To: design team. Subject: kick-off, mecanum wheel robot car chassis

A firm that rents class sets of robot kits to schools wants a rolling base with four powered mecanum wheels. Pupils add the controller, driver and cells, and learn to drive forwards, sideways, diagonally and on the spot. We expect to sell 4,000 a year. It is a cheap product, and cost matters at every step.

Needs:
- Carry 0.5 kg of boards and cells at 0.4 m/s or more on a level indoor floor, sideways too.
- Fit a storage tray 280 mm long and 185 mm wide. Weigh under 500 g bare.
- Leave 15 mm free under the body, for cables lying between the wheels.
- Survive a hand pressing on the middle with 50 N, and daily knocks against walls and chair legs.
- Run from the firm's driver boards: 6 V, four channels, 2 A each at most, even with a wheel held. Connections end in pins for 2.54 mm sockets.
- Take an Arduino Uno on its own hole pattern, and other boards on M3 screws. Leave a way to add wheel-turn sensing.
- Interchange with the hobby drives that the firm stocks. Their case is 22.6 mm high and 18.8 mm deep, held by two M3 screws 17.5 mm apart, on a line 20.6 mm from the output axis. The output is 5.4 mm round with flats 3.7 mm apart, 37 mm over both ends. Stock wheels seat on a hexagon 6.7 mm across corners.
- Let a technician exchange a wheel or a drive in ten minutes with hand tools and no soldering.
- Every wearing piece must be available singly and unchanged for five years.

We have a general light-engineering shop with turning, milling, gear cutting, printing, sheet-metal work and welding. Regular suppliers do plastic and rubber moulding, die and sand casting, stamping, cold heading, extrusion, heat treatment and plating.

## Design

**What the floor and the pupils ask**

I allow 430 g for the chassis. With 0.5 kg on top, each wheel carries 0.93 × 9.81 / 4 = 2.3 N. The pressing hand is the worst case: (9.1 + 50) / 4 = 15 N a wheel.

Going sideways sets the drive, because the rollers then turn under load on plain pins. I estimate 12 mN m a wheel for that, still to be tested.

**Wheel size and where the motors lie**

The stock drive case reaches 11.3 mm below its axle. A 48 mm wheel would leave 24 − 11.3 = 12.7 mm under it, which fails the 15 mm asked for. A 60 mm wheel leaves 18.7 mm under the case and 17 mm under the deck's flanges.

The motors could point outwards from the axles or inwards. Outwards, their leads would come up in four places near the ends. I point them inwards, so each side's four leads rise through one slot. From axle to rear boss a drive measures 53.4 mm, so two need 106.8 mm. A wheelbase of 115 mm leaves 8.2 mm between them. The wheel middles are 137.2 mm apart across the chassis.

**One bent sheet as frame and bumper**

A moulded deck would need a large tool for 4,000 a year, and flat plates with brackets add screws. One laser-cut sheet with four flanges bent down holds all four drives and needs no mould. In 1.5 mm steel the deck would weigh about 345 g instead of 118 g and break the mass limit, so it is 1.5 mm aluminium 5052-H32.

Under the hand, the 92 mm wide waist sees 25 N × 44 mm / 34.5 mm³ = 32 MPa before its holes are counted. Three times that at a hole's edge is 96 MPa, still below the sheet's yield of about 160.

The upper drive screw's hole starts 0.65 mm from the bend. Cut before bending it would be pulled oval, so the holes beside the bends are drilled afterwards in a jig. The deck runs on into an arched bumper 39.5 mm ahead of the wheels at each end. Windows over the free axle ends let a slotted disc and a sensor be added. The Uno's four holes and a field of M3 holes take the boards.

**Motor and ratio**

A bought size 130 brushed motor runs free at 9,600 rpm on 6 V and draws 1.5 A stalled, inside the 2 A channel. At 48:1 the wheel turns at 200 rpm, or 0.63 m/s. It stalls at about 80 mN m and is rated at 20 mN m, against the 12 needed. At 24:1 the rating would be about 10 mN m, too little to go sideways. At 120:1 the free speed would be 0.25 m/s, too slow.

**Four stages on two lines**

Complete drives can be bought, probably for less. Their insides can change without notice, though, and the firm wants single gears for five years. I make the gearbox and buy the motor.

The stages are 3 × 2 × 2 × 4. A 10-tooth motor pinion drives a crown gear, which turns the motion through 90 degrees. Two compound gears and a 36-tooth output gear follow. All spur pairs share 11.25 mm centres, so they stack on a fixed pin and on the axle line. A third line 11.25 mm further along would drive the two motors of a side 14 mm into each other.

The price is a split axle: the second gear runs loose in its middle, on a hardened steel pin that joins the two ends. The last pair carries 80 mN m / 9 mm = 8.9 N at stall.

Gears and axle ends are acetal, moulded in quantities of 16,000 a year each; cutting them one by one would cost too much for a cheap kit. The gear tools gate into small wells, so a torn gate can't stand proud of a face. The case is two ABS shells with plain bores for the axle. A soft TPU strap hooks on them and presses the motor home.

**The overhung axle**

A roller touches the floor up to about 8 mm either side of the wheel's middle, so the load can act 39 mm from the case's joint plane. At the root of the flats that gives 15 N × 28.5 mm = 428 N mm. Acetal alone would see 428 / 10 mm³ = 43 MPa, so the steel pin runs on past this root. Beyond the pin's end it is 390 / 10.3 = 38 MPa, against a yield of about 60. This is the weakest place in the acetal, and the notch where the flats end isn't counted yet. Inside the second gear the pin carries the bending alone: 15 N × 29.7 mm × 13.6 / 17.6 = 344 N mm, and 344 / 0.785 mm³ = 438 MPa. Its hardness isn't specified yet and must give a yield well above this.

**Nine rollers between two plates**

Bent metal side plates with a screw and nut for each roller would work, but that is 36 screws and nuts a chassis and a separate hub. I mould two ABS plates instead. The inner one grips nine 2 mm steel pins; the outer one has funnelled slots that find their free ends. Four screws close the wheel. The rollers lean, so each plate has a left and a right hand, two of each a chassis.

Each roller is a soft TPE tread moulded over an acetal core. The core runs on the pin and takes the end thrust on a small boss, since a tread rubbing on the plate would act as a brake.

A moulded coupling fits the stock axle at one end and the 6.7 mm hexagon at the other. Crush ribs take up the play, so the wheel screw carries no torque. The screw bears on a black centre insert and bites 5 mm into the axle.

**Leads**

Each motor has a red and a black lead with a 2.54 mm jumper pin. Hot-melt beads over the soldered tags take a pupil's tug to the motor cap. In bare slots the leads would chafe, and two worn through to the aluminium would short and could burn a pupil. So a soft TPU lining snaps into each wire slot, with a 0.4 mm lip under the sheet. A slot of 14 × 4.5 mm would leave 2.5 mm between the lining's 1 mm walls, too little for a 2.54 mm plug. The slots are therefore cut 16 × 6.5 mm, and the linings leave 14 × 4.5 mm free. One tie holds all eight leads above the deck.

**Putting it together and taking it apart**

Gears, pins and motor are laid in the inner shell and greased. The outer shell closes on them with two screws, and the strap is drawn on. Leads are soldered and glued. The linings are pressed into the deck's wire slots from above. Each drive goes up behind its flange and takes two M3 screws and nuts, with a slot in the deck above the upper nut. The couplings and wheels follow, placed so that the upper rollers form an X seen from above.

For an exchange, one screw frees the wheel. The coupling pulls off, two screws free the drive, and its leads come away with it once the tie is cut.

**Check against the brief**

- Tray: met. 254 mm long, 168 mm over the wheels.
- Mass: met by estimate, 430 g.
- Payload and speed: met forwards by calculation, 0.47 m/s at rated torque. Sideways it is to be tested.
- Room under the body: met, 17 mm under the flanges. The wheels aren't meant to climb anything that high.
- 50 N hand: 43 MPa in the acetal without the pin's help, against about 60, and 438 MPa in the pin, if the hand presses straight down. A sideways shove at the same time adds to this. To be tested, once the notch is worked out and the pin's hardness fixed.
- Knocks: to be tested. The bumpers are about 140 mm wide, so the outer 14 mm of each wheel is unguarded, and side knocks land on the wheels. If these harm an axle, the bumpers must grow to the wheels' full width and carry a removable rail past the wheels' outer sides, within the tray's 185 mm.
- Supply: met with a wheel held, 1.5 A a channel stalled at 6 V. Missed for a moment when a motor is reversed at full speed, at nearly 3 A: the firm must be asked for boards or programs that slow it first.
- Boards, sensing, stock drives and wheels: met at the sizes given. The tied leads cross the Uno's place and must be laid aside when it is fitted.
- Ten-minute exchange: to be tested. No soldering is needed.
- Single spares: met for the gears, gearbox shells, rollers, wheel pieces and slot linings, which are our own. The motor's brushes wear, so it is bought only under an agreement that fixes its build for five years. If no maker signs one, its spares are laid in at the start, which ties up money. Until one of the two is settled, the need is missed for the motor.
- Cost: not costed. Making drives and wheels needs many moulds for 4,000 chassis a year, and this is the design's largest commercial risk. Before any mould is ordered, our drives and wheels must be priced against bought ones, whose makers would have to sell each wearing piece, gears and rollers too, singly and unchanged for five years.

Other weak spots: the wheel screw forms its thread in acetal, which limits how often it can be redriven. That number must be found before release, and the output gear stocked to suit. The ABS axle bores carry the whole overhung load and will wear. If a running test shows too short a life, they need nylon bushes, since acetal wears badly against the acetal axle.

design.py (build123d, millimetres) builds the pieces and their assembly, and ends with product, the parts list, where each made piece names the folder of its shop programs. Its other words: bodies: what moves as one, the first standing still; joins: how the copies of a body hold; joints: a tree, each at 0 in the pose drawn; flexible: thin and springy; couples: gears, screws, belts and cables; rolls: how it runs on the floor; cables: drawn only; order: each copy with the way it comes from, and how far; show: about six seconds of the product at work; along: threaded on before the wire is fixed; carries: the load of its use; yearly: how many are made in a year; spec: the ratings, loads, sizes and flows of such a product; drives: what moves each axis; tools: tool points with their payload. Part 1 of 2:

FILE: design.py
"""Four-wheel mecanum chassis: a bent aluminium deck, four 48:1 TT gearmotors and four 60 mm wheels."""
import functools
import math

from build123d import *


DRAFT = 1
CORE_DRAFT = 0.6
LEAD_IN = 0.3
FIT = 0.1  # locates moulded pieces
SLIP = 0.1  # lets a gear or the axle turn
SNUG = 0.02  # a seat that the closed case makes
PRESS = 0.03  # a bore is so much smaller than its pin, a crush rib stands so far into its mate
RIB_D = 1  # crush ribs
PAN_HEADS = {1.7: (3.2, 1.4), 1.8: (3.4, 1.5), 2.2: (4.2, 1.8), 3: (5.6, 2.4)}  # diameter and height, by the screw's size

# Layout: x forward, y to the left
WHEEL_R = 30
WHEELBASE = 115
DECK_TOP = 44

# Deck
SHEET = 1.5
BEND_R = 1.5
WAIST_Y = 46
BUMPER_X = 127
BUMPER_BOW = (120.5, 46)
BUMPER_CHEEK = (104, 68.7)
BUMPER_BACK = (92.5, 63.5)
SHOULDER_Y = 49
SHOULDER_X = (78.5, 82.5)
CORNER_R = 1
TAB_WIDTH = 27
TAB_Y = 73.5
TAB_R = 4
FLANGE_X = (19, 74)
FLANGE_DEPTH = 27
FLANGE_R = 3
AXLE_HOLE = 8.5
PIP_HOLE = 5
M3_CLEAR = 3.2
BUMPER_SLOT_X = 115.7
BUMPER_SLOT_LENGTH = 64
SLANT_SLOT = ((114.3, 37.3), (99.6, 62.8))
SLOT_WIDTH = 3.2
BIG_HOLE_X = 97.7
BIG_HOLE = 19
WINDOW = (20, 10)
WINDOW_Y = 23.6
WINDOW_STEP = (6, 4)
NUT_SLOT = (12, 3)
NUT_SLOT_AT = (37, 27.5)
WIRE_SLOT = (16, 6.5)
LINING_WALL = 1  # leaves 14 x 4.5 for the plugs
LINING_RIM = (1, 0.6)  # over the sheet: overhang and height
LINING_LIP = (0.4, 0.8)  # under the sheet
WIRE_SLOT_Y = 47.3
SWITCH_SLOT = (8.5, 4.5)
SWITCH_SLOT_AT = (-18, 15.2)
WINDOW_R = 0.4
FOURFOLD_HOLES = {M3_CLEAR: [(109, 58.3), (116, 46.5), (123.8, 6.9), (98.7, 49.2), (6.8, 69)]}
LEFT_RIGHT_HOLES = {M3_CLEAR: [(0, 55.7), (84, 44), (-84.4, 41.7), (-85, 4.7)], 4: [(-53.8, 41.7), (-36, 41.7)], 4.2: [(-106.3, 31.5), (-26, 31.5)]}
FORE_AFT_HOLES = {M3_CLEAR: [(43.8, 17.2), (43.8, -20), (81.6, 17.2), (81.6, -20), (24.4, -13.6), (24.2, 43.2)], 3.8: [(26, 0), (57.5, 0)]}
SINGLE_HOLES = {M3_CLEAR: [(-31, 14.3), (26.2, 14.3), (26.5, -8.6), (12.2, -43.3)], 3.8: [(3.3, 0)]}
UNO_FIRST_HOLE = (19.6, -23.8)
UNO_PATTERN = [(0, 0), (1.3, 48.3), (-50.8, 15.2), (-50.8, 43.2)]  # Arduino Uno mounting holes
FLANGE_Y = WAIST_Y + BEND_R

# Rollers
ROLLERS = 9
ROLLER_ANGLE = 45
ROLLER_R = 5.5
ROLLER_END_R = 4.3
ROLLER_LENGTH = 24
ROLLER_EDGE_R = 0.5
ROLLER_CIRCLE = WHEEL_R - ROLLER_R
ROLLER_SEAM = (0.2, 0.05)  # width and height of the line round the crown
CORE_D = 6
CORE_LENGTH = 24.8
CORE_BOSS_D = 3.6  # takes the end thrust
CORE_COLLAR = (7, 2)  # keys the tread
CORE_BORE = 2.2
CORE_LAND = 14  # the straight part of the bore
PIN_D = 2
PIN_CHAMFER = 0.2
ROLLER_PIN_LENGTH = 31

# Wheel plates: z from the wheel's middle toward the plate's face
FACE_Z = 15.3
RIM_Z = 9.4
CREST_R = 18
RIM_R = 23.2
LOBE_AT = (23.2, 9.2)
LOBE_R = 4.4
LOBE_ENDS = [(20, 1.5), (14.5, 14)]
TAIL_R = 2
LOBE_BLEND = 2.5
ROLLER_END_PLAY = 0.2
ROLLER_GAP = 0.5
PIN_END_PLAY = 0.1  # in the outer plate's slots
SEAT_THROAT = 1.8  # where the inner plate's pin seats open toward the mould's core
SLOT_FLARE = 12  # the funnel of the outer plate's pin slots
LOBE_CORE = (2.2, 11)  # diameter, height
LOBE_CORE_AT = (24, 31)  # radius, angle
WALL = 1.8
RECESS_R = 14.8
MOUTH_Z = 12.6
MOUTH_ANGLE = 68
DRUM_R = RECESS_R + WALL
HOLLOW = [(16.9, 11.4), (18.3, 13.2), (20.2, 12.3), (21.2, 10)]  # the rim's cored underside
OUTER_FLOOR_Z = 4
INNER_FLOOR_Z = 5.2
PLATE_SCREWS = 4
PLATE_SCREW_CIRCLE = 10.3
PLATE_SCREW = (2.2, 9.5)
BOSS_D = 4.8
PILOT = 0.8  # of a thread-forming screw's diameter
SCREW_PLAY = 0.2
HUB_D = 10.4
HUB_END_Z = 10.5
HUB_TUBE_D = 9.4
HUB_PLAY = 0.3
HUB_SEAT_HEIGHT = 1.5
KEY = (3, 2)  # clocks one plate on the other
CENTRE_BORE = 3.3

# Centre insert
INSERT_R = 14.6
INSERT_WALL = 1.3
INSERT_Z = OUTER_FLOOR_Z + WALL
INSERT_HEIGHT = 6.6
DISH_R = (9.6, 12)
INSERT_HUB = (5.4, 7.4)
INSERT_SEAT = 1.5
SCREW_SEAT = 2.2  # the hub's floor under the wheel screw
SPOKE_PAIRS = 5
SPOKE_WIDTH = 1.1
SPOKE_RISE = 0.8
SPOKE_OUTER = (12.5, 21)  # radius, half angle
SPOKE_INNER = (6.2, 24)
SPOKE_WEB = (1.4, 0.4)  # from the hub to each fork: its width, and how far it lies under the spokes
INSERT_WINDOW = (5, 9, 15)  # radii, half angle
PEG_D = 2
PEG_CIRCLE = 7.8

# Coupling
COUPLING_D = 9
COUPLING_HEAD = 8.5
COUPLING_SOCKET = 7
HEX_D = 6.7  # across corners, the usual seat of 60 mm mecanum wheels
HEX_LENGTH = 12
HEX_RIBS = (2, 5)  # spacing of a pair and length
SOCKET_PRESS = 0.02  # on the round of the TT axle
SOCKET_RIB_PITCH = 2.6
WHEEL_SCREW = (1.8, 25)  # half of the axle's flats at most
WHEEL_SCREW_PITCH = 0.8
WHEEL_SCREW_WASHER = (4.8, 0.5)  # formed on its head

# TT gearbox: the axle is its z axis, the motor lies toward +x, the flange toward +z
BOX_NOSE = 11.2
BOX_END = 26
BOX_HEIGHT = 22.6
BOX_HALF = 9.4
BOX_CORNER_R = 4
BOX_EDGE_R = 0.5
BOX_WALL = 1.2
NECK_END = 36.5
NECK_HALF = 8.6
MOTOR_X = 26.4
MOUNT_X = 20.6
MOUNT_PITCH = 17.5
MOUNT_HOLE = 3.1
MOUNT_SCREW = (3, 30)
NUT_FLATS, NUT_HEIGHT = 5.5, 2.4  # ISO 4032 M3
CASE_SCREW = (1.7, 12)
CASE_SCREW_AT = (23.3, 5.6)
CASE_BOSS_D = 5.2
CASE_COUNTERBORE = (3.5, 1.6)
CASE_PEG = (1.5, 2)
CASE_PEG_AT = (-8.2, 8.2)
CASE_PEG_BOSS_D = 3.5
PIP = (4, 1.5)
OUTER_PIN_BOSS_D = 3.4  # inside the last pinion's roots, so the output gear's teeth pass it when the wheel thrusts outward
COLLAR = (7.7, 1.3)
NOSE_LUG = (5, 5, 2.5)
NOSE_HOLE = 2.8
HOOK = (3.5, 5)
HOOK_X = 30
HOOK_LIP = (0.3, 1)  # on the inner hook: overhang and height
HOOK_WINDOW = 1
HOOK_RAMP = 30
AXLE_D = 5.4  # TT motor axle
AXLE_FLATS = 3.7
AXLE_HALF = 18.5
AXLE_FLAT_LENGTH = 8
JOURNAL_D = 5.5  # its bore has the same draft
AXLE_ROOT_R = 0.9  # where the flats run out
MOTOR_RIB_Y = 4.5
GEAR_PIN_LENGTH = 18
GEAR_PIN_Z = -8.3
AXLE_PIN_LENGTH = 22  # it runs on past the root of the flats, into the coupling
AXLE_PIN_Z = -9
AXLE_PILOT_DEPTH = 6.3
KNURLS = [(0, 4), (14.5, 18.5)]  # along the pin, where the axle is thick; 2.06 over the crests, so the second gear passes
PRESS_BORE = PIN_D - PRESS

# Gears, 3 x 2 x 2 x 4 = 48
MODULE = 0.5
PRESSURE_ANGLE = 20
BACKLASH = 0.1
MOTOR_TEETH, CROWN_TEETH = 10, 30
PINION_TEETH, WHEEL_TEETH = 15, 30
LAST_TEETH, OUTPUT_TEETH = 9, 36
# Profile shift, addendum and dedendum in modules; the wheels give the backlash
TOOTH_FORMS = {MOTOR_TEETH: (0.4, 0.9, 1.35), LAST_TEETH: (0.55, 0.9, 1.35), PINION_TEETH: (0.2, 1.1, 1.35), WHEEL_TEETH: (-0.2, 1.1, 1.35), OUTPUT_TEETH: (-0.55, 1.1, 1.25)}
ROOT_ROUND = 0.15  # height of the round between two flanks
GEAR_CENTRES = MODULE * (PINION_TEETH + WHEEL_TEETH) / 2
GEAR_BORE = PIN_D + SLIP
GEAR_HUB_D = 4.4
END_FLOAT = 0.15
CROWN_R = 8.2
CROWN_Z = (-4.55, -3.35, -2.15)  # back, root, tip
CROWN_TOOTH = [(7.2, 0.9, 0.33), (8.1, 1.4, 0.2)]  # at its inner and outer end: radius, width at root and tip
CROWN_FLOAT = 0.05  # behind it, where the mesh pushes it
SECOND_Z = (-1.2, 0.4)
THIRD_Z = (3.6, 4.9)
OUTPUT_Z = (5.3, 7.7)
SPACER_Z = (-7.1, -6)
SPACER_D = 7.5
MOTOR_PINION_LENGTH = 5.2
MOTOR_PINION_GRIP = 4
GATE_WELL = (1.8, 0.4)  # keeps a torn gate under the gear's face
GATE_X = 3.5  # outside the thrust faces

# Motor, size 130: z along its shaft from the front face
CAN_D, CAN_FLATS, CAN_LENGTH, CAN_WALL = 20, 15, 20.5, 0.5
CAP_LENGTH = 4.5
FRONT_BOSS = (6, 1.6)
REAR_BOSS = (10, 2)
SHAFT_D, SHAFT_OUT = 2, 9
ARMATURE_D, ARMATURE_Z = 13, (-14, -5)
COMMUTATOR_D, COMMUTATOR_Z = 4, (-23.5, -18)
AIR_GAP = 0.4
TAG_X, TAG_Z, TAG_END = 6.2, -22.5, 10.5
TAG = (0.3, 2)
CAN_TAB = (2.5, 3)  # width and length of the tabs that hold the cap
CAP_RIB = (0.9, 0.3, 1.5)  # beside each tab: width, height over the can, reach into the can

# Motor strap
STRAP_SHEET = 0.8
STRAP_WIDTH = 10.4
STRAP_EYE_WIDTH = 16.6
STRAP_WEB = 3
STRAP_BEND_R = 0.8
STRAP_PULL = 0.3  # it is this much short, and stretches to press the motor home

# Leads
WIRE_D = 1.3
BEAD_R = 2.5
BEAD_AT = (6.7, 9)
PLUG = (2.54, 14)  # jumper housing, 2.54 mm pitch
PLUG_PIN = (0.64, 6)
TIE_AT = (20, -3.5, 51)
TIE_TURN = (-15, 0, -20)
TIE_BAND = (2.4, 0.8)
TIE_LOOP_D = 4.2
TIE_HEAD = (4.2, 4, 3.2)
TIE_TAIL = 78

BOX_Y = FLANGE_Y - BOX_HALF
WHEEL_OFFSET = AXLE_HALF - COUPLING_SOCKET + COUPLING_HEAD + HUB_END_Z


def tan(degrees):
    return math.tan(math.radians(degrees))


def polar(radius, degrees):
    return radius * math.cos(math.radians(degrees)), radius * math.sin(math.radians(degrees))


def mirrored(points, along=True, across=True):
    """The points with their images in the deck's two middle planes."""
    return sorted({(sx * x, sy * y) for x, y in points for sx in ((1, -1) if along else (1,)) for sy in ((1, -1) if across else (1,))})


def post(d, start, end, draft=DRAFT):
    """A round boss or core pin along z, d across at its start and drafted toward its end."""
    length = abs(end - start)
    return Solid.make_cone(d / 2, d / 2 - length * tan(draft), length, Plane((0, 0, start), z_dir=(0, 0, end - start)))


def rod(d, start, end):
    return Solid.make_cylinder(d / 2, abs(end - start), Plane.XY.offset(min(start, end)))


def mouth(d, z, way):
    """The lead-in of a hole that runs from z toward way."""
    return Solid.make_cone(d / 2 + LEAD_IN, d / 2 - LEAD_IN, 2 * LEAD_IN, Plane((0, 0, z), z_dir=(0, 0, way)))


def turned(points):
    with BuildPart() as body:
        with BuildSketch(Plane.XZ):
            Polygon(*points, align=None)
        revolve(axis=Axis.Z)
    return body.part


# ---------------------------------------------------------------- deck

def deck_holes():
    """(diameter, x, y) of every round hole in the deck's top."""
    holes = [(M3_CLEAR, UNO_FIRST_HOLE[0] + x, UNO_FIRST_HOLE[1] + y) for x, y in UNO_PATTERN]
    for table, along, across in ((FOURFOLD_HOLES, True, True), (LEFT_RIGHT_HOLES, False, True), (FORE_AFT_HOLES, True, False), (SINGLE_HOLES, False, False), ({BIG_HOLE: [(BIG_HOLE_X, 0)]}, True, False)):
        holes += [(d, x, y) for d, points in table.items() for x, y in mirrored(points, along, across)]
    return holes


def deck_top():
    """The flat top with its bumpers, side tabs and openings."""
    with BuildSketch() as top:
        with BuildLine():
            bow = TangentArc((BUMPER_X, 0), BUMPER_BOW, tangent=(0, 1))
            cheek = TangentArc(BUMPER_BOW, BUMPER_CHEEK, tangent=bow % 1)
            TangentArc(BUMPER_CHEEK, BUMPER_BACK, tangent=cheek % 1)
            FilletPolyline(BUMPER_BACK, (BUMPER_BACK[0], SHOULDER_Y), (SHOULDER_X[1], SHOULDER_Y), (SHOULDER_X[0], WAIST_Y), (TAB_WIDTH / 2, WAIST_Y), (TAB_WIDTH / 2, TAB_Y), (0, TAB_Y),
                           radius=[CORNER_R, TAB_R, TAB_R, CORNER_R, TAB_R])
            Polyline((0, TAB_Y), (0, 0), (BUMPER_X, 0))
        make_face()
        near, far = map(Vector, SLANT_SLOT)
        SlotCenterPoint((near + far) / 2, far, SLOT_WIDTH, mode=Mode.SUBTRACT)
        with BuildSketch(mode=Mode.SUBTRACT) as window:
            with Locations((WHEELBASE / 2, WINDOW_Y)):
                Rectangle(*WINDOW)
                with Locations((0, -(WINDOW[1] + WINDOW_STEP[1]) / 2)):
                    Rectangle(*WINDOW_STEP)
            fillet(window.vertices(), WINDOW_R)
        with Locations(NUT_SLOT_AT):
            RectangleRounded(*NUT_SLOT, WINDOW_R, mode=Mode.SUBTRACT)
        mirror(about=Plane.YZ)
        mirror(about=Plane.XZ)
        with Locations(*mirrored([(BUMPER_SLOT_X, 0)])):
            SlotOverall(BUMPER_SLOT_LENGTH, SLOT_WIDTH, rotation=90, mode=Mode.SUBTRACT)
        with Locations(*mirrored([(0, WIRE_SLOT_Y)])):
            RectangleRounded(*WIRE_SLOT, WINDOW_R, mode=Mode.SUBTRACT)
        with Locations(SWITCH_SLOT_AT):
            RectangleRounded(*SWITCH_SLOT, WINDOW_R, mode=Mode.SUBTRACT)
        for d, x, y in deck_holes():
            with Locations((x, y)):
                Circle(d / 2, mode=Mode.SUBTRACT)
    return top.sketch


def flange_holes():
    """(diameter, x, depth under the deck's top) of a front flange's holes, to suit a TT gearbox."""
    x, depth = WHEELBASE / 2, DECK_TOP - WHEEL_R
    return [(AXLE_HOLE, x, depth), (PIP_HOLE, x - GEAR_CENTRES, depth), *((M3_CLEAR, x - MOUNT_X, depth + side * MOUNT_PITCH / 2) for side in (-1, 1))]


def make_deck():
    outside = BEND_R + SHEET
    with BuildPart() as deck:
        with BuildSketch(Plane.YZ.offset(FLANGE_X[0])):
            with Locations((WAIST_Y, -outside)):
                Circle(outside)
                Circle(BEND_R, mode=Mode.SUBTRACT)
                Rectangle(outside, outside, align=Align.MIN, mode=Mode.INTERSECT)
            with Locations((FLANGE_Y, -FLANGE_DEPTH)):
                Rectangle(SHEET, FLANGE_DEPTH - outside, align=Align.MIN)
        extrude(amount=FLANGE_X[1] - FLANGE_X[0])
        fillet(deck.edges().filter_by(Axis.Y).group_by(Axis.Z)[0], FLANGE_R)
        with BuildSketch(Plane.XZ.offset(-FLANGE_Y)):
            for d, x, depth in flange_holes():
                with Locations((x, -depth)):
                    Circle(d / 2)
        extrude(amount=-SHEET, mode=Mode.SUBTRACT)
        mirror(about=Plane.YZ)
        mirror(about=Plane.XZ)
        extrude(deck_top(), amount=SHEET, dir=(0, 0, -1))
    return deck.part


def make_slot_lining():
    """A soft ring that keeps the leads off the sheet's edges, z from the deck's top. It is pressed down until its lip springs out under the sheet."""
    bottom = -SHEET - LINING_LIP[1]
    with BuildPart() as lining:
        for low, high, over in ((bottom, -SHEET, LINING_LIP[0]), (-SHEET, 0, -FIT / 2), (0, LINING_RIM[1], LINING_RIM[0])):
            with BuildSketch(Plane.XY.offset(low)):
                RectangleRounded(WIRE_SLOT[0] + 2 * over, WIRE_SLOT[1] + 2 * over, WINDOW_R + max(over, 0))
            extrude(amount=high - low)
        with BuildSketch(Plane.XY.offset(bottom)):
            RectangleRounded(WIRE_SLOT[0] - 2 * LINING_WALL, WIRE_SLOT[1] - 2 * LINING_WALL, WINDOW_R)
        extrude(amount=LINING_RIM[1] - bottom, mode=Mode.SUBTRACT)
        for end in (0, -1):
            fillet(lining.faces().sort_by(Axis.Z)[end].edges(), LEAD_IN)
    return lining.part


# ---------------------------------------------------------------- wheel

ROLLER_PLANE = Plane((ROLLER_CIRCLE, 0, 0), x_dir=(1, 0, 0), z_dir=(0, *polar(1, 90 - ROLLER_ANGLE)))


def off_skin(point):
    """How far a point lies outside a plate's skin: an oval ring, blended into a ball at each roller's end that runs out both ways."""
    height = FACE_Z - RIM_Z
    x, y, z = point[0], point[1], point[2] - RIM_Z
    ring = (math.hypot((math.hypot(x, y) - CREST_R) / (RIM_R - CREST_R), z / height) - 1) * height
    gaps = []
    for k in (-1, 0, 1):
        c, s = polar(1, k * 360 / ROLLERS)
        u, v = c * x + s * y - LOBE_AT[0], c * y - s * x - LOBE_AT[1]
        sides = []
        for end in LOBE_ENDS:
            du, dv = end[0] - LOBE_AT[0], end[1] - LOBE_AT[1]
            t = min(max((u * du + v * dv) / (du * du + dv * dv), 0), 1)
            sides.append(math.hypot(u - t * du, v - t * dv, z) - LOBE_R + t * t * (LOBE_R - TAIL_R))
        gaps.append(min(sides))
    lobe = min(gaps)
    return min(ring, lobe) - max(LOBE_BLEND - abs(ring - lobe), 0) ** 3 / (6 * LOBE_BLEND ** 2)


def skin_profile(turn, count):
    """Evenly spaced (radius, z) points on the skin at that angle, from the plate's back round to its face."""
    fine = []
    for rise in range(-90, 91):
        near, far = 0, WHEEL_R - CREST_R + LOBE_R
        while far - near > 1e-7:
            out, up = polar((near + far) / 2, rise)
            near, far = ((near + far) / 2, far) if off_skin((*polar(CREST_R + out, turn), RIM_Z + up)) < 0 else (near, (near + far) / 2)
        fine.append((CREST_R + out, RIM_Z + up))
    profile = Edge.make_spline(fine)
    return [tuple(profile @ (k / (count - 1)))[:2] for k in range(count)]


@functools.cache
def plate_skin():
    """The lobed outside of a right-hand plate, lofted through closed sections from its back to its face."""
    steps, count, pitch, sections = 16, 27, 360 / ROLLERS, []
    profiles = [skin_profile(k * pitch / steps, count) for k in range(steps)]
    for row in zip(*profiles):
        points = [(*polar(r, k * pitch / steps), z) for k, (r, z) in enumerate(row * ROLLERS)]
        sections.append(Wire([Edge.make_spline(points, periodic=True, parameters=list(range(len(points) + 1)))]))
    return Solid.make_loft(sections)


@functools.cache
def roller_room():
    """The room that a roller takes in a plate, open toward the other plate."""
    end, depth = CORE_LENGTH / 2 + ROLLER_END_PLAY, 2 * ROLLER_R
    with BuildPart() as room:
        for along, r in ((0, 2 * ROLLER_R - ROLLER_END_R), (end, ROLLER_END_R + ROLLER_GAP)):
            with BuildSketch(ROLLER_PLANE.offset(along)):
                with BuildLine():
                    roof = CenterArc((0, 0), r, 180 + 4 * DRAFT, 180 - 8 * DRAFT)
                    Polyline(roof @ 1, roof @ 1 + (roof % 1) * depth, roof @ 0 - (roof % 0) * depth, roof @ 0)
                make_face()
        loft(ruled=True)
    return room.part


def pin_way(d, throat, flare, end_play=0):
    """The blind room for a roller pin's end, d across and open toward the other plate. A wall at the pin's corner keeps it at its angle."""
    start, end, depth = ROLLER_LENGTH / 2 - PIN_D, ROLLER_PIN_LENGTH / 2 + end_play, 2 * ROLLER_R
    corner = ROLLER_PLANE.from_local_coords((0, PIN_D / 2 - PIN_CHAMFER, end))
    knee = (corner.Y + PIN_D / 2 * tan(DRAFT), corner.Z - PIN_D / 2)
    with BuildPart() as room:
        with BuildSketch(ROLLER_PLANE.offset(start)):
            with BuildLine():
                wrap = 180 + 2 * math.degrees(math.acos(throat / d)) if throat < d else 180 - 2 * flare
                roof = CenterArc((0, 0), d / 2, 270 - wrap / 2, wrap)
                Polyline(roof @ 1, roof @ 1 + Vector(polar(depth, 90 - flare)), roof @ 0 + Vector(polar(depth, 90 + flare)), roof @ 0)
            make_face()
        extrude(amount=end - start, dir=ROLLER_PLANE.z_dir)
        with BuildSketch(Plane.YZ.offset(ROLLER_CIRCLE)):
            Polygon((0, 0), (knee[0] + knee[1] * tan(flare), 0), knee, (knee[0] - (FACE_Z - knee[1]) * tan(DRAFT), FACE_Z), (0, FACE_Z), align=None)
        extrude(amount=ROLLER_R, both=True, mode=Mode.INTERSECT)
    return room.part


@functools.cache
def pin_seat():
    """In the inner plate: the pin is pressed to its floor and wrapped past its middle, so it stands by itself."""
    with BuildPart() as seat:
        add(pin_way(PRESS_BORE, SEAT_THROAT, DRAFT))
        add(ROLLER_PLANE * mouth(PRESS_BORE, CORE_LENGTH / 2 + ROLLER_END_PLAY - FIT / 2, 1))
    return seat.part


@functools.cache
def pin_slot():
    """In the outer plate: a funnel that finds the standing pin's free end as the wheel is closed."""
    return pin_way(PIN_D + FIT, PIN_D + FIT, SLOT_FLARE, PIN_END_PLAY)


def lobe_core():
    """The pin that cores out a lobe's tail."""
    return Pos(polar(*LOBE_CORE_AT)) * post(LOBE_CORE[0], LOBE_CORE[1], 0, -DRAFT)


def rim_hollow():
    return turned([(DRUM_R, 0), (HOLLOW[-1][0] + HOLLOW[-1][1] * tan(2 * DRAFT), 0), *HOLLOW[::-1]])


def plate_recess(floor):
    """The round recess in a plate's face, with its flared mouth."""
    lip = (CREST_R - FIT, FACE_Z + FIT / 2)
    with BuildPart() as recess:
        with BuildSketch(Plane.XZ):
            with BuildLine():
                FilletPolyline(lip, (0, lip[1]), (0, floor), (RECESS_R - (MOUTH_Z - floor) * tan(DRAFT), floor), (RECESS_R, MOUTH_Z), radius=[0, 0, WALL / 3])
                TangentArc((RECESS_R, MOUTH_Z), lip, tangent=polar(1, MOUTH_ANGLE))
            make_face()
        revolve(axis=Axis.Z)
    return recess.part


@functools.cache
def plate_ring():
    """What the inner and the outer plate share: rim, lobes and drum."""
    with BuildPart() as ring:
        add(plate_skin())
        add(rod(2 * DRUM_R + WALL, 0, RIM_Z))
        add(rim_hollow(), mode=Mode.SUBTRACT)
        with PolarLocations(0, ROLLERS):
            add(roller_room(), mode=Mode.SUBTRACT)
            add(lobe_core(), mode=Mode.SUBTRACT)
    return ring.part


def plate_screw_places():
    return [polar(PLATE_SCREW_CIRCLE, (k + 0.5) * 360 / PLATE_SCREWS) for k in range(PLATE_SCREWS)]


def make_outer_plate_right():
    d, length = PLATE_SCREW
    with BuildPart() as plate:
        add(plate_ring())
        with PolarLocations(0, ROLLERS):
            add(pin_slot(), mode=Mode.SUBTRACT)
        add(plate_recess(INSERT_Z), mode=Mode.SUBTRACT)
        add(post(2 * RECESS_R, 0, OUTER_FLOOR_Z), mode=Mode.SUBTRACT)
        add(post(HUB_TUBE_D + 2 * WALL, OUTER_FLOOR_Z, OUTER_FLOOR_Z - HUB_SEAT_HEIGHT))
        add(rod(HUB_TUBE_D + HUB_PLAY, OUTER_FLOOR_Z, OUTER_FLOOR_Z - HUB_SEAT_HEIGHT), mode=Mode.SUBTRACT)
        add(mouth(HUB_TUBE_D + HUB_PLAY, OUTER_FLOOR_Z - HUB_SEAT_HEIGHT, 1), mode=Mode.SUBTRACT)
        with Locations(*plate_screw_places()):
            add(post(BOSS_D, OUTER_FLOOR_Z, -INNER_FLOOR_Z, CORE_DRAFT))
            add(post(PILOT * d, -INNER_FLOOR_Z, length - INNER_FLOOR_Z - WALL + 1, CORE_DRAFT), mode=Mode.SUBTRACT)
            add(mouth(PILOT * d, -INNER_FLOOR_Z, 1), mode=Mode.SUBTRACT)
        add(rod(CENTRE_BORE, OUTER_FLOOR_Z, INSERT_Z), mode=Mode.SUBTRACT)
        with Locations((-PEG_CIRCLE, 0)):
            add(rod(PEG_D + FIT, OUTER_FLOOR_Z, INSERT_Z), mode=Mode.SUBTRACT)
        with BuildSketch(Plane.YZ.offset(RECESS_R - 1)):
            Trapezoid(KEY[0] + 2 * FIT, KEY[1] + FIT, 90 - 10 * DRAFT, align=(Align.CENTER, Align.MIN))
        extrude(amount=WALL + 2, mode=Mode.SUBTRACT)
    return plate.part


def make_inner_plate_right():
    floor = INNER_FLOOR_Z + WALL
    with BuildPart() as key:
        with BuildSketch(Plane.YZ.offset(RECESS_R - 1)):
            Trapezoid(*KEY, 90 - 10 * DRAFT, align=(Align.CENTER, Align.MIN), rotation=180)
        extrude(amount=WALL + 2)
        add(turned([(RECESS_R, 0), (RECESS_R + LEAD_IN, -KEY[1]), (DRUM_R - LEAD_IN, -KEY[1]), (DRUM_R, 0)]), mode=Mode.INTERSECT)
    with BuildPart() as plate:
        add(plate_ring())
        with PolarLocations(0, ROLLERS):
            add(pin_seat(), mode=Mode.SUBTRACT)
        add(plate_recess(floor), mode=Mode.SUBTRACT)
        add(post(2 * RECESS_R, 0, INNER_FLOOR_Z), mode=Mode.SUBTRACT)
        add(key.part)
        add(post(HUB_D, floor, HUB_END_Z))
        add(post(HUB_TUBE_D + 2 * (INNER_FLOOR_Z + OUTER_FLOOR_Z) * tan(CORE_DRAFT), INNER_FLOOR_Z, -OUTER_FLOOR_Z, CORE_DRAFT))
        with BuildSketch(Plane.XY.offset(HUB_END_Z)):
            RegularPolygon((HEX_D + FIT) / 2, 6)
        extrude(amount=-HUB_END_Z - OUTER_FLOOR_Z, taper=CORE_DRAFT, mode=Mode.SUBTRACT)
        add(Solid.make_cone(HEX_D / 2 + LEAD_IN, HEX_D / 2 - 2 * LEAD_IN, 3 * LEAD_IN, Plane((0, 0, HUB_END_Z), z_dir=(0, 0, -1))), mode=Mode.SUBTRACT)
        with Locations(*plate_screw_places()):
            add(rod(PLATE_SCREW[0] + SCREW_PLAY, INNER_FLOOR_Z, floor), mode=Mode.SUBTRACT)
    return plate.part


def make_outer_plate_left():
    with BuildPart() as plate:
        mirror(make_outer_plate_right(), Plane.XZ)
    return plate.part


def make_inner_plate_left():
    with BuildPart() as plate:
        mirror(make_inner_plate_right(), Plane.XZ)
    return plate.part


def insert_underside():
    """The room under the insert's dish, from its floor's edge out to its rim."""
    return [(DISH_R[0] + INSERT_WALL * 0.8, 0), (DISH_R[1] + INSERT_WALL * 0.8, INSERT_HEIGHT - INSERT_WALL), (INSERT_R, INSERT_HEIGHT - INSERT_WALL)]


def spoke_outline(shift):
    """One side of the rib that zigzags between hub and rim, shift outside its middle line."""
    pitch = 360 / SPOKE_PAIRS
    (outer, wide), (inner, narrow) = ((r + shift, half + math.degrees(shift / r)) for r, half in (SPOKE_OUTER, SPOKE_INNER))
    with BuildSketch() as outline:
        with BuildLine():
            for k in range(SPOKE_PAIRS):
                CenterArc((0, 0), outer, k * pitch - wide, 2 * wide)
                Polyline(polar(outer, k * pitch + wide), polar(inner, k * pitch + narrow), polar(inner, (k + 1) * pitch - narrow), polar(outer, (k + 1) * pitch - wide))
        make_face()
    return outline.sketch


def make_insert():
    top = INSERT_HEIGHT + SPOKE_RISE
    height = top - SPOKE_WEB[1]
    with BuildPart() as web:
        with BuildSketch(Plane.YZ.offset(INSERT_HUB[0] / 2)):
            Trapezoid(SPOKE_WEB[0] + 2 * height * tan(DRAFT), height, 90 - DRAFT, align=(Align.CENTER, Align.MIN))
        extrude(amount=SPOKE_INNER[0] - INSERT_HUB[0] / 2)
    with BuildPart() as insert:
        for side, mode in ((1, Mode.ADD), (-1, Mode.SUBTRACT)):
            loft([spoke_outline(side * (SPOKE_WIDTH / 2 + top * tan(DRAFT))), spoke_outline(side * SPOKE_WIDTH / 2).moved(Pos(Z=top))], ruled=True, mode=mode)
        add(turned([(0, 0), (INSERT_R, 0), (INSERT_R, INSERT_HEIGHT), (DISH_R[1], INSERT_HEIGHT), (DISH_R[0], INSERT_SEAT), (0, INSERT_SEAT)]))
        add(turned([*insert_underside(), (INSERT_R, 0)]), mode=Mode.SUBTRACT)
        add(post(INSERT_HUB[1] + 2 * FIT, INSERT_SEAT, top))
        with PolarLocations(0, SPOKE_PAIRS, 180 / SPOKE_PAIRS):
            add(web.part)
        add(post(INSERT_HUB[0], top, SCREW_SEAT), mode=Mode.SUBTRACT)
        add(rod(WHEEL_SCREW[0] + SCREW_PLAY, 0, SCREW_SEAT), mode=Mode.SUBTRACT)
        near, far, half = INSERT_WINDOW
        with BuildSketch():
            with PolarLocations(0, SPOKE_PAIRS):
                Polygon(polar(near, -half), polar(far, -half), polar(far, half), polar(near, half), align=None)
        extrude(amount=INSERT_SEAT, mode=Mode.SUBTRACT)
        with Locations((-PEG_CIRCLE, 0)):
            add(post(PEG_D, 0, -INSERT_SEAT, 3 * DRAFT))
    return insert.part


def core_outline():
    """The core's outside: a collar in the middle, a taper under the tread, and a thrust boss at each end."""
    r, half = CORE_COLLAR[0] / 2, CORE_COLLAR[1] / 2
    end = CORE_D / 2 - ROLLER_LENGTH / 2 * tan(CORE_DRAFT)
    side = [(r, half), (CORE_D / 2, half + r - CORE_D / 2), (end, ROLLER_LENGTH / 2), (CORE_BOSS_D / 2, ROLLER_LENGTH / 2), (CORE_BOSS_D / 2, CORE_LENGTH / 2)]
    return [*((x, -z) for x, z in side[::-1]), *side]


def core_bore():
    """Straight in the middle, drafted and chamfered toward both ends."""
    r, end = CORE_BORE / 2, CORE_LENGTH / 2
    side = [(r, CORE_LAND / 2), (r + (end - CORE_LAND / 2) * tan(CORE_DRAFT), end - LEAD_IN), (r + PIN_CHAMFER, end)]
    return [*((x, -z) for x, z in side[::-1]), *side]


def make_roller_core():
    with BuildPart() as core:
        add(turned([*core_outline(), *core_bore()[::-1]]))
    return core.part


def roller_barrel():
    half, (wide, rise) = ROLLER_LENGTH / 2, ROLLER_SEAM
    with BuildPart() as barrel:
        with BuildSketch(Plane.XZ) as profile:
            with BuildLine():
                ThreePointArc((ROLLER_END_R, -half), (ROLLER_R - rise, 0), (ROLLER_END_R, half))
                Polyline((ROLLER_END_R, half), (0, half), (0, -half), (ROLLER_END_R, -half))
            make_face()
            fillet(profile.vertices().group_by(Axis.X)[-1], ROLLER_EDGE_R)
        revolve(axis=Axis.Z)
        Cylinder(ROLLER_R, wide)
    return barrel.part


def make_roller_tread():
    with BuildPart() as tread:
        add(roller_barrel())
        add(turned([(0, -CORE_LENGTH / 2), *core_outline(), (0, CORE_LENGTH / 2)]), mode=Mode.SUBTRACT)
    return tread.part


def axle_section(play=0):
    with BuildSketch() as section:
        Circle((AXLE_D + play) / 2)
        Rectangle(2 * AXLE_D, AXLE_FLATS + play, mode=Mode.INTERSECT)
    return section.sketch


def make_coupling():
    """A light press at both ends: crush ribs grip the axle's flats and the hub's hexagon, so the wheel has no lash."""
    hex_rib_at = polar((HEX_D + FIT) / 2, 30)[0] + PRESS - RIB_D / 2
    with BuildPart() as coupling:
        add(post(COUPLING_D, COUPLING_HEAD, 0, CORE_DRAFT))
        chamfer(coupling.faces().sort_by(Axis.Z)[0].edges(), LEAD_IN)
        with BuildSketch(Plane.XY.offset(COUPLING_HEAD)):
            RegularPolygon(HEX_D / 2, 6)
        extrude(amount=HEX_LENGTH, taper=CORE_DRAFT)
        chamfer(coupling.faces().sort_by(Axis.Z)[-1].edges(), LEAD_IN)
        with PolarLocations(hex_rib_at, 3, 30), GridLocations(0, HEX_RIBS[0], 1, 2):
            add(post(RIB_D, COUPLING_HEAD, COUPLING_HEAD + HEX_RIBS[1], CORE_DRAFT))
        with BuildSketch():
            add(axle_section(FIT))
            with GridLocations(SOCKET_RIB_PITCH, AXLE_FLATS + RIB_D - 2 * PRESS, 2, 2):
                Circle(RIB_D / 2, mode=Mode.SUBTRACT)
            Circle((AXLE_D - SOCKET_PRESS) / 2, mode=Mode.INTERSECT)
        extrude(amount=COUPLING_SOCKET, mode=Mode.SUBTRACT)
        loft([axle_section(FIT + 2 * LEAD_IN), axle_section(-LEAD_IN).moved(Pos(Z=2 * LEAD_IN))], ruled=True, mode=Mode.SUBTRACT)
        add(post(WHEEL_SCREW[0] + 5 * SCREW_PLAY, COUPLING_HEAD + HEX_LENGTH, COUPLING_SOCKET, CORE_DRAFT), mode=Mode.SUBTRACT)
    return coupling.part


# ---------------------------------------------------------------- gearbox

def gear_outline(teeth):
    """An involute spur gear with round roots and a tooth on +x."""
    (shift, addendum, dedendum), angle = TOOTH_FORMS[teeth], math.radians(PRESSURE_ANGLE)
    pitch = MODULE * teeth / 2
    base, root, tip = pitch * math.cos(angle), pitch + MODULE * (shift - dedendum), pitch + MODULE * (shift + addendum)
    thickness = MODULE * (math.pi / 2 + 2 * shift * math.tan(angle)) - (BACKLASH if shift < 0 else 0)

    def half_tooth(r):
        roll = math.acos(min(base / r, 1))
        return math.degrees(thickness / 2 / pitch + math.tan(angle) - angle - math.tan(roll) + roll)

    start, step = max(base, root + ROOT_ROUND), 360 / teeth
    flank = (start, (2 * start + tip) / 3, tip)
    with BuildSketch() as gear:
        with BuildLine():
            for k in range(teeth):
                for side in (-1, 1):
                    ThreePointArc(*(polar(r, k * step + side * half_tooth(r)) for r in flank))
                CenterArc((0, 0), tip, k * step - half_tooth(tip), 2 * half_tooth(tip))
                ThreePointArc(polar(start, k * step + half_tooth(start)), polar(root, (k + 0.5) * step), polar(start, (k + 1) * step - half_tooth(start)))
        make_face()
    return gear.sketch


@functools.cache
def toothed(teeth, low, high):
    with BuildPart() as gear:
        extrude(gear_outline(teeth).moved(Pos(Z=low)), amount=high - low, dir=(0, 0, 1))
    return gear.part


def gate_well(way=1):
    """The dimple round a pin gate, sunk toward way."""
    return post(GATE_WELL[0], 0, way * GATE_WELL[1], 20 * DRAFT)


def make_motor_pinion():
    """Its closed end stops on the shaft and is gated in the middle, so the rim has no weld line."""
    with BuildPart() as pinion:
        add(toothed(MOTOR_TEETH, 0, MOTOR_PINION_LENGTH))
        add(rod(SHAFT_D - PRESS, 0, MOTOR_PINION_GRIP), mode=Mode.SUBTRACT)
        add(mouth(SHAFT_D - PRESS, 0, 1), mode=Mode.SUBTRACT)
        with Locations((0, 0, MOTOR_PINION_LENGTH)):
            add(gate_well(-1), mode=Mode.SUBTRACT)
    return pinion.part


def make_crown_gear():
    """Its long hub keeps it square on the pin and carries the third gear."""
    back, root, tip = CROWN_Z
    pinion_top, top = SECOND_Z[1] + END_FLOAT, THIRD_Z[0] - END_FLOAT
    with BuildPart() as tooth:
        for radius, foot, land in CROWN_TOOTH:
            with BuildSketch(Plane.YZ.offset(radius)):
                Polygon((-foot / 2, root), (foot / 2, root), (land / 2, tip), (-land / 2, tip), align=None)
        loft(ruled=True)
    with BuildPart() as crown:
        add(rod(2 * CROWN_R, back, root))
        with PolarLocations(0, CROWN_TEETH):
            add(tooth.part)
        add(toothed(PINION_TEETH, root, pinion_top))
        add(post(GEAR_HUB_D, pinion_top, top))
        add(rod(GEAR_BORE, back, top), mode=Mode.SUBTRACT)
        add(mouth(GEAR_BORE, back, 1), mode=Mode.SUBTRACT)
        with Locations((GATE_X, 0, back)):
            add(gate_well(), mode=Mode.SUBTRACT)
    return crown.part


def make_second_gear():
    low, top = SECOND_Z[0], OUTPUT_Z[0] - END_FLOAT
    with BuildPart() as gear:
        add(toothed(WHEEL_TEETH, *SECOND_Z))
        add(toothed(PINION_TEETH, SECOND_Z[1], THIRD_Z[1]))
        add(rod(GEAR_HUB_D, THIRD_Z[1], top))
        add(rod(GEAR_BORE, low, top), mode=Mode.SUBTRACT)
        add(mouth(GEAR_BORE, low, 1), mode=Mode.SUBTRACT)
        with Locations((GATE_X, 0, low)):
            add(gate_well(), mode=Mode.SUBTRACT)
    return gear.part


def make_third_gear():
    low, top = THIRD_Z[0], OUTPUT_Z[1]
    with BuildPart() as gear:
        add(toothed(WHEEL_TEETH, *THIRD_Z))
        add(toothed(LAST_TEETH, THIRD_Z[1], top))
        add(rod(GEAR_BORE, low, top), mode=Mode.SUBTRACT)
        add(mouth(GEAR_BORE, low, 1), mode=Mode.SUBTRACT)
        with Locations((GATE_X, 0, low)):
            add(gate_well(), mode=Mode.SUBTRACT)
    return gear.part


def axle_end(shoulder):
    """One end of the axle from its shoulder out: the journal, two flats that run out in a radius, and the pilot hole for a wheel screw."""
    way = math.copysign(1, shoulder)
    with BuildPart() as end:
        add(rod(AXLE_D, shoulder, way * AXLE_HALF))
        add(post(JOURNAL_D, shoulder, way * (AXLE_HALF - AXLE_FLAT_LENGTH), CORE_DRAFT))
        with BuildSketch(Plane.YZ):
            with Locations((0, way * AXLE_HALF)), GridLocations(AXLE_FLATS + AXLE_D, 0, 2, 1):
                RectangleRounded(AXLE_D, 2 * AXLE_FLAT_LENGTH, AXLE_ROOT_R)
        extrude(amount=AXLE_D, both=True, mode=Mode.SUBTRACT)
        chamfer(end.faces().sort_by(Axis.Z, reverse=way < 0)[-1].edges(), LEAD_IN)
        add(rod(PILOT * WHEEL_SCREW[0], way * AXLE_HALF, way * (AXLE_HALF - AXLE_PILOT_DEPTH)), mode=Mode.SUBTRACT)
    return end.part


def make_output_gear():
    with BuildPart() as gear:
        add(toothed(OUTPUT_TEETH, *OUTPUT_Z))
        add(axle_end(OUTPUT_Z[1]))
        add(rod(PRESS_BORE, OUTPUT_Z[0], AXLE_PIN_Z + AXLE_PIN_LENGTH), mode=Mode.SUBTRACT)
        add(mouth(PRESS_BORE, OUTPUT_Z[0], 1), mode=Mode.SUBTRACT)
        with Locations((GATE_X, 0, OUTPUT_Z[0])):
            add(gate_well(), mode=Mode.SUBTRACT)
    return gear.part


def make_inner_axle():
    """The axle's free end; its hub is the spacer under the second gear."""
    top = SECOND_Z[0] - END_FLOAT
    with BuildPart() as axle:
        add(rod(SPACER_D, *SPACER_Z))
        add(axle_end(SPACER_Z[0]))
        add(post(GEAR_HUB_D, SPACER_Z[1], top))
        add(rod(PRESS_BORE, AXLE_PIN_Z, top), mode=Mode.SUBTRACT)
        add(mouth(PRESS_BORE, top, -1), mode=Mode.SUBTRACT)
    return axle.part


def make_axle_pin():
    """Joins the axle's two ends, carries the second gear and stiffens the root of the flats; the wheel's torque doesn't pass through it."""
    return make_pin(AXLE_PIN_LENGTH)


def make_roller_pin():
    return make_pin(ROLLER_PIN_LENGTH)


def box_body(inset=0):
    """Half of the gear case, or with an inset the room in it."""
    with BuildPart() as box:
        with BuildSketch() as plan:
            with Locations((inset - BOX_NOSE, 0)):
                Rectangle(BOX_NOSE + BOX_END - 2 * inset, BOX_HEIGHT - 2 * inset, align=(Align.MIN, Align.CENTER))
            fillet(plan.vertices().group_by(Axis.X)[0], BOX_CORNER_R - inset)
        extrude(amount=BOX_HALF - inset, taper=CORE_DRAFT)
        if not inset:
            fillet(box.faces().sort_by(Axis.Z)[-1].edges(), BOX_EDGE_R)
    return box.part


def neck_body(d, half, start, end):
    """Half of a flat-sided barrel along x, with drafted ends."""
    with BuildPart() as neck:
        with BuildSketch(Plane.YZ.offset(start)):
            with Locations((0, -d / 2 * tan(DRAFT))):
                Circle(d / 2)
        extrude(amount=end - start)
        with BuildSketch(Plane.XZ):
            with Locations(((start + end) / 2, 0)):
                Trapezoid(end - start, half, 90 - CORE_DRAFT, align=(Align.CENTER, Align.MIN))
        extrude(amount=d, both=True, mode=Mode.INTERSECT)
    return neck.part


def case_half(axle_boss_z, pin_boss_d, pin_boss_z, hook_height, collar=False):
    """What both shells share: case, neck, bosses, the strap's hook, and the seat that closes on the motor's boss and, with two ribs, on its can."""
    roof = BOX_HALF - BOX_WALL
    with BuildPart() as room:
        add(box_body(BOX_WALL))
        for at, d in (((MOUNT_X, MOUNT_PITCH / 2), CASE_BOSS_D), (CASE_SCREW_AT, CASE_BOSS_D), (CASE_PEG_AT, CASE_PEG_BOSS_D)):
            with Locations(*mirrored([at], along=False)):
                add(post(d, roof, 0, CORE_DRAFT), mode=Mode.SUBTRACT)
        add(post(SPACER_D, roof, axle_boss_z), mode=Mode.SUBTRACT)
        with Locations((GEAR_CENTRES, 0)):
            add(post(pin_boss_d, roof, pin_boss_z), mode=Mode.SUBTRACT)
    with BuildPart() as half:
        add(box_body())
        add(neck_body(BOX_HEIGHT - 2 * FIT, NECK_HALF, BOX_END - BOX_WALL, NECK_END))
        with BuildSketch(Plane.XZ):
            Polygon((HOOK_X, NECK_HALF), (HOOK_X + HOOK[0], NECK_HALF), (HOOK_X + HOOK[0] - hook_height / tan(HOOK_RAMP), NECK_HALF + hook_height), (HOOK_X, NECK_HALF + hook_height), align=None)
        extrude(amount=HOOK[1] / 2, both=True)
        add(room.part, mode=Mode.SUBTRACT)
        add(neck_body(CAN_D + 4 * FIT, CAN_FLATS / 2 + FIT, MOTOR_X - FIT, NECK_END + 1), mode=Mode.SUBTRACT)
        with Locations((MOTOR_X, 0)):
            Cylinder((FRONT_BOSS[0] + SNUG) / 2, 2 * FRONT_BOSS[1] + 1, rotation=(0, 90, 0), mode=Mode.SUBTRACT)
        with BuildSketch(Plane.YZ.offset(MOTOR_X + 2 * CAN_WALL)):
            with Locations(*mirrored([(MOTOR_RIB_Y, (CAN_FLATS + RIB_D) / 2 - PRESS)], across=False)):
                Circle(RIB_D / 2)
        extrude(amount=NECK_END - MOTOR_X - 4 * CAN_WALL)
        if collar:
            add(post(COLLAR[0], BOX_HALF, BOX_HALF + COLLAR[1], 3 * DRAFT))
        add(post(JOURNAL_D + SLIP, axle_boss_z, BOX_HALF + COLLAR[1], CORE_DRAFT), mode=Mode.SUBTRACT)
        add(mouth(JOURNAL_D + SLIP, axle_boss_z, 1), mode=Mode.SUBTRACT)
        with Locations(*mirrored([(MOUNT_X, MOUNT_PITCH / 2)], along=False)):
            add(post(MOUNT_HOLE, BOX_HALF, 0, -CORE_DRAFT), mode=Mode.SUBTRACT)
    return half.part


def make_outer_shell():
    boss = OUTPUT_Z[1] + END_FLOAT
    with BuildPart() as shell:
        add(case_half(boss, OUTER_PIN_BOSS_D, boss, BOX_HALF - NECK_HALF, collar=True))
        with Locations((GEAR_CENTRES, 0)):
            add(post(PIP[0], BOX_HALF, BOX_HALF + PIP[1], 3 * DRAFT))
            add(rod(PIN_D + SNUG, boss, GEAR_PIN_Z + GEAR_PIN_LENGTH + LEAD_IN), mode=Mode.SUBTRACT)
            add(mouth(PIN_D + SNUG, boss, 1), mode=Mode.SUBTRACT)
        with Locations(*mirrored([CASE_SCREW_AT], along=False)):
            add(post(CASE_SCREW[0] + SCREW_PLAY, BOX_HALF, 0, -CORE_DRAFT), mode=Mode.SUBTRACT)
            add(rod(CASE_COUNTERBORE[0], BOX_HALF - CASE_COUNTERBORE[1], BOX_HALF), mode=Mode.SUBTRACT)
        with Locations(*mirrored([CASE_PEG_AT], along=False)):
            add(post(CASE_PEG[0] + FIT, 0, 3 * CASE_PEG[1]), mode=Mode.SUBTRACT)
    return shell.part

def hook_window():
    """The opening in the neck through which the hook's lip is moulded."""
    return Solid.make_box(HOOK_WINDOW, HOOK[1], NECK_HALF + STRAP_SHEET + FIT, Plane((HOOK_X - HOOK_WINDOW, -HOOK[1] / 2, 0)))


def make_inner_shell():
    boss = CROWN_FLOAT - CROWN_Z[0]
    d, length = CASE_SCREW
    with BuildPart() as shell:
        add(case_half(END_FLOAT - SPACER_Z[0], GEAR_HUB_D, boss, STRAP_SHEET + FIT + HOOK_LIP[1]))
        with Locations((HOOK_X, 0, NECK_HALF + STRAP_SHEET + FIT)):
            Box(HOOK_LIP[0], HOOK[1], HOOK_LIP[1], align=(Align.MAX, Align.CENTER, Align.MIN))
        add(hook_window(), mode=Mode.SUBTRACT)
        with BuildSketch():
            with Locations((BOX_WALL / 2 - BOX_NOSE, 0)):
                Rectangle(NOSE_LUG[0] + BOX_WALL / 2, NOSE_LUG[1], align=(Align.MAX, Align.CENTER))
            with Locations((-BOX_NOSE - NOSE_LUG[0] / 2, 0)):
                Circle(NOSE_HOLE / 2, mode=Mode.SUBTRACT)
        extrude(amount=NOSE_LUG[2])
        with Locations((GEAR_CENTRES, 0)):
            add(rod(PRESS_BORE, boss, -GEAR_PIN_Z), mode=Mode.SUBTRACT)
            add(mouth(PRESS_BORE, boss, 1), mode=Mode.SUBTRACT)
        with Locations(*mirrored([CASE_SCREW_AT], along=False)):
            add(post(PILOT * d, 0, length - BOX_HALF + CASE_COUNTERBORE[1] + d, CORE_DRAFT), mode=Mode.SUBTRACT)
        with Locations(*mirrored([CASE_PEG_AT], along=False)):
            add(post(CASE_PEG[0], 0, -CASE_PEG[1], 3 * DRAFT))
    return shell.part


STRAP_LEG = MOTOR_X + CAN_LENGTH + CAP_LENGTH - HOOK_X + STRAP_WEB - STRAP_PULL


def make_motor_strap():
    """A soft clear U over the motor's end cap, z toward the gearbox. It is drawn on by its ends: they ride up the hooks' ramps, stretch, and drop behind them."""
    outside = NECK_HALF + STRAP_SHEET
    with BuildPart() as strap:
        with BuildSketch(Plane.XZ):
            with Locations((0, -STRAP_SHEET)):
                RectangleRounded(2 * outside, 2 * STRAP_LEG, STRAP_BEND_R + STRAP_SHEET, align=(Align.CENTER, Align.MIN))
            RectangleRounded(2 * NECK_HALF, 2 * STRAP_LEG, STRAP_BEND_R, align=(Align.CENTER, Align.MIN), mode=Mode.SUBTRACT)
            with Locations((0, STRAP_LEG)):
                Rectangle(4 * outside, 2 * STRAP_LEG, align=(Align.CENTER, Align.MIN), mode=Mode.SUBTRACT)
        extrude(amount=STRAP_WIDTH / 2, both=True)
        fillet(strap.edges().filter_by(Axis.X).group_by(Axis.Z)[-1], STRAP_WEB / 2)
        with BuildSketch():
            Polygon(*strap_ears(), align=None)
        extrude(amount=-STRAP_SHEET)
        add(rod(REAR_BOSS[0] + 2 * FIT, -STRAP_SHEET, 0), mode=Mode.SUBTRACT)
        with BuildSketch(Plane.YZ):
            with Locations((0, STRAP_LEG - STRAP_WEB)):
                Rectangle(HOOK[1] + 4 * FIT, 2 * HOOK[0], align=(Align.CENTER, Align.MAX))
        extrude(amount=outside, both=True, mode=Mode.SUBTRACT)
    return strap.part


def strap_ears():
    """The widened middle of the strap, round the motor's rear boss."""
    x, near = NECK_HALF - 2 * STRAP_BEND_R, STRAP_WIDTH / 2
    far = STRAP_EYE_WIDTH / 2
    quarter = [(x, near), (x - far + near, far)]
    return [*quarter, *((-a, b) for a, b in quarter[::-1]), *((-a, -b) for a, b in quarter), *((a, -b) for a, b in quarter[::-1])]


# ---------------------------------------------------------------- bought parts

def can_section(inset=0):
    with BuildSketch() as section:
        Circle(CAN_D / 2 - inset)
        Rectangle(CAN_D, CAN_FLATS - 2 * inset, mode=Mode.INTERSECT)
    return section.sketch


def cap_ribs():
    """Two ribs on each round side of the cap: they key into the can, and its tab is bent down between them."""
    wide, rise, reach = CAP_RIB
    with BuildPart() as ribs:
        with BuildSketch(Plane.XY.offset(reach - CAN_LENGTH)):
            with PolarLocations(CAN_D / 2 + rise, 2), GridLocations(0, CAN_TAB[0] + wide, 1, 2):
                Rectangle(rise + 2 * CAN_WALL, wide, align=(Align.MAX, Align.CENTER))
        extrude(amount=-reach - CAN_TAB[1] - CAN_WALL)
    return ribs.part


def make_motor_can():
    """The drawn can with its front bush, its two magnets and the tabs that hold the cap."""
    with BuildPart() as can:
        extrude(can_section(), amount=-CAN_LENGTH)
        fillet(can.faces().sort_by(Axis.Z)[-1].edges(), CAN_WALL)
        extrude(can_section(CAN_WALL).moved(Pos(Z=-CAN_WALL)), amount=-CAN_LENGTH, mode=Mode.SUBTRACT)
        add(rod(FRONT_BOSS[0], 0, FRONT_BOSS[1]))
        with BuildSketch(Plane.XY.offset(ARMATURE_Z[0] - 2)):
            Circle(CAN_D / 2 - CAN_WALL)
            Circle(ARMATURE_D / 2 + AIR_GAP, mode=Mode.SUBTRACT)
            Rectangle(CAN_D, ARMATURE_D - 2, mode=Mode.INTERSECT)
        extrude(amount=ARMATURE_Z[1] - ARMATURE_Z[0] + 4)
        add(rod(SHAFT_D + FIT / 2, -CAN_WALL, FRONT_BOSS[1]), mode=Mode.SUBTRACT)
        with PolarLocations(CAN_D / 2 - CAN_WALL, 2), Locations((0, 0, -CAN_LENGTH)):
            Box(CAN_WALL - FIT, CAN_TAB[0], CAN_TAB[1] - 1, align=(Align.MIN, Align.CENTER, Align.MAX))
        add(cap_ribs(), mode=Mode.SUBTRACT)
    return can.part


def make_motor_brush():
    """A solder tag and the leaf that runs from it to the commutator."""
    thick, wide = TAG
    with BuildPart() as brush:
        with BuildSketch(Plane.XY.offset(TAG_Z)):
            with Locations((TAG_X, CAN_FLATS / 4)):
                Rectangle(thick, TAG_END - CAN_FLATS / 4, align=(Align.CENTER, Align.MIN))
            with Locations((COMMUTATOR_D / 2, CAN_FLATS / 4)):
                Rectangle(TAG_X - COMMUTATOR_D / 2, thick, align=Align.MIN)
                Rectangle(thick, CAN_FLATS / 4 + COMMUTATOR_D / 2, align=(Align.MIN, Align.MAX))
        extrude(amount=wide / 2, both=True)
        with Locations((TAG_X, TAG_END - wide / 2, TAG_Z)):
            Cylinder(wide / 4, wide, rotation=(0, 90, 0), mode=Mode.SUBTRACT)
    return brush.part


BRUSH_PLACES = [Location(), Pos(Z=2 * TAG_Z) * Rot(0, 180, 0)]


def make_motor_cap():
    back = -CAN_LENGTH - CAP_LENGTH
    with BuildPart() as cap:
        extrude(can_section().moved(Pos(Z=back)), amount=CAP_LENGTH)
        fillet(cap.faces().sort_by(Axis.Z)[0].edges(), 1)
        extrude(can_section(1.5).moved(Pos(Z=back + 1.2)), amount=CAP_LENGTH, mode=Mode.SUBTRACT)
        add(rod(REAR_BOSS[0], back - REAR_BOSS[1], back))
        add(rod(SHAFT_D + FIT / 2, back - REAR_BOSS[1], 0), mode=Mode.SUBTRACT)
        with Locations(*mirrored([(CAN_D / 2, 0)])):
            with Locations((0, 0, -CAN_LENGTH)):
                Box(2 * CAN_WALL, *CAN_TAB, align=(Align.CENTER, Align.CENTER, Align.MAX), mode=Mode.SUBTRACT)
        add(cap_ribs())
        with Locations(*BRUSH_PLACES):
            add(make_motor_brush(), mode=Mode.SUBTRACT)
    return cap.part


def make_glue_bead():
    """Hot-melt over a soldered tag: it takes the lead's pull to the end cap."""
    with BuildPart() as bead:
        with Locations((*BEAD_AT, TAG_Z)):
            Sphere(BEAD_R)
        extrude(can_section(), amount=-2 * CAN_LENGTH, mode=Mode.SUBTRACT)
        with Locations((0, 0, TAG_Z)):
            Box(STRAP_WIDTH + 2 * FIT, 2 * (NECK_HALF + STRAP_SHEET + FIT), 2 * CAP_LENGTH, mode=Mode.SUBTRACT)
        add(make_motor_brush(), mode=Mode.SUBTRACT)
    return bead.part


def make_motor_rotor():
    """Shaft, three-pole stack, windings and commutator."""
    low, high = ARMATURE_Z
    with BuildPart() as rotor:
        add(rod(SHAFT_D, -CAN_LENGTH - CAP_LENGTH - REAR_BOSS[1], SHAFT_OUT))
        chamfer(rotor.edges().filter_by(GeomType.CIRCLE), 2 * FIT)
        add(rod(ARMATURE_D, low, high))
        with PolarLocations(ARMATURE_D / 2, 3, 60):
            Box(ARMATURE_D / 2, 2, 2 * CAN_LENGTH, mode=Mode.SUBTRACT)
        with BuildSketch(Plane.XY.offset(low - 2.5)):
            with PolarLocations(ARMATURE_D / 4, 3):
                RectangleRounded(3.5, 4.5, 1)
        extrude(amount=high - low + 5)
        add(rod(COMMUTATOR_D, *COMMUTATOR_Z))
        add(rod(COMMUTATOR_D, high, -CAN_WALL - FIT))
    return rotor.part


def make_pin(length):
    with BuildPart() as pin:
        add(rod(PIN_D, 0, length))
        chamfer(pin.edges().filter_by(GeomType.CIRCLE), PIN_CHAMFER)
    return pin.part


def make_screw(d, length, pointed=True):
    """A cross-recessed pan head screw, pointed or blunt."""
    head_d, head_height = PAN_HEADS[d]
    with BuildPart() as screw:
        with BuildSketch(Plane.XZ):
            with BuildLine():
                tip = (0.1 * d, 0.8 * d) if pointed else (0.38 * d, 0.12 * d)
                rim, crown = (head_d / 2, 0.45 * head_height), (0.3 * head_d, head_height)
                Polyline(crown, (0, head_height), (0, -length), (tip[0], -length), (d / 2, tip[1] - length), (d / 2, 0), (head_d / 2, 0), rim)
                TangentArc(rim, crown, tangent=(-0.2, 1))
            make_face()
        revolve(axis=Axis.Z)
        with BuildSketch(Plane.XY.offset(head_height)):
            Rectangle(0.52 * head_d, 0.14 * head_d)
            Rectangle(0.14 * head_d, 0.52 * head_d)
        extrude(amount=-0.6 * head_height, mode=Mode.SUBTRACT)
    return screw.part


def make_wheel_screw():
    """A blunt thread-forming screw with a washer head."""
    with BuildPart() as screw:
        add(make_screw(*WHEEL_SCREW, pointed=False))
        add(rod(WHEEL_SCREW_WASHER[0], 0, WHEEL_SCREW_WASHER[1]))
    return screw.part


def make_nut():
    with BuildPart() as nut:
        with BuildSketch():
            RegularPolygon(NUT_FLATS / 2, 6, major_radius=False)
            Circle(MOUNT_SCREW[0] / 2, mode=Mode.SUBTRACT)
        extrude(amount=NUT_HEIGHT)
        r = NUT_FLATS / 2
        add(turned([(0, 0), (r, 0), (r + 2 * LEAD_IN, LEAD_IN), (r + 2 * LEAD_IN, NUT_HEIGHT - LEAD_IN), (r, NUT_HEIGHT), (0, NUT_HEIGHT)]), mode=Mode.INTERSECT)
    return nut.part


def make_plug_pin():
    side, length = PLUG_PIN
    with BuildPart() as pin:
        Box(side, side, PLUG[1] + length, align=(Align.CENTER, Align.CENTER, Align.MIN))
        chamfer(pin.faces().sort_by(Axis.Z)[-1].edges(), side / 4)
        Box(WIRE_D, WIRE_D, 0.75 * PLUG[1], align=(Align.CENTER, Align.CENTER, Align.MIN))
    return pin.part


def make_plug_housing():
    side, length = PLUG
    with BuildPart() as housing:
        Box(side, side, length, align=(Align.CENTER, Align.CENTER, Align.MIN))
        add(make_plug_pin(), mode=Mode.SUBTRACT)
        with Locations((0, -side / 2, 0.65 * length)):
            Box(WIRE_D, side - WIRE_D, 2, mode=Mode.SUBTRACT)
    return housing.part
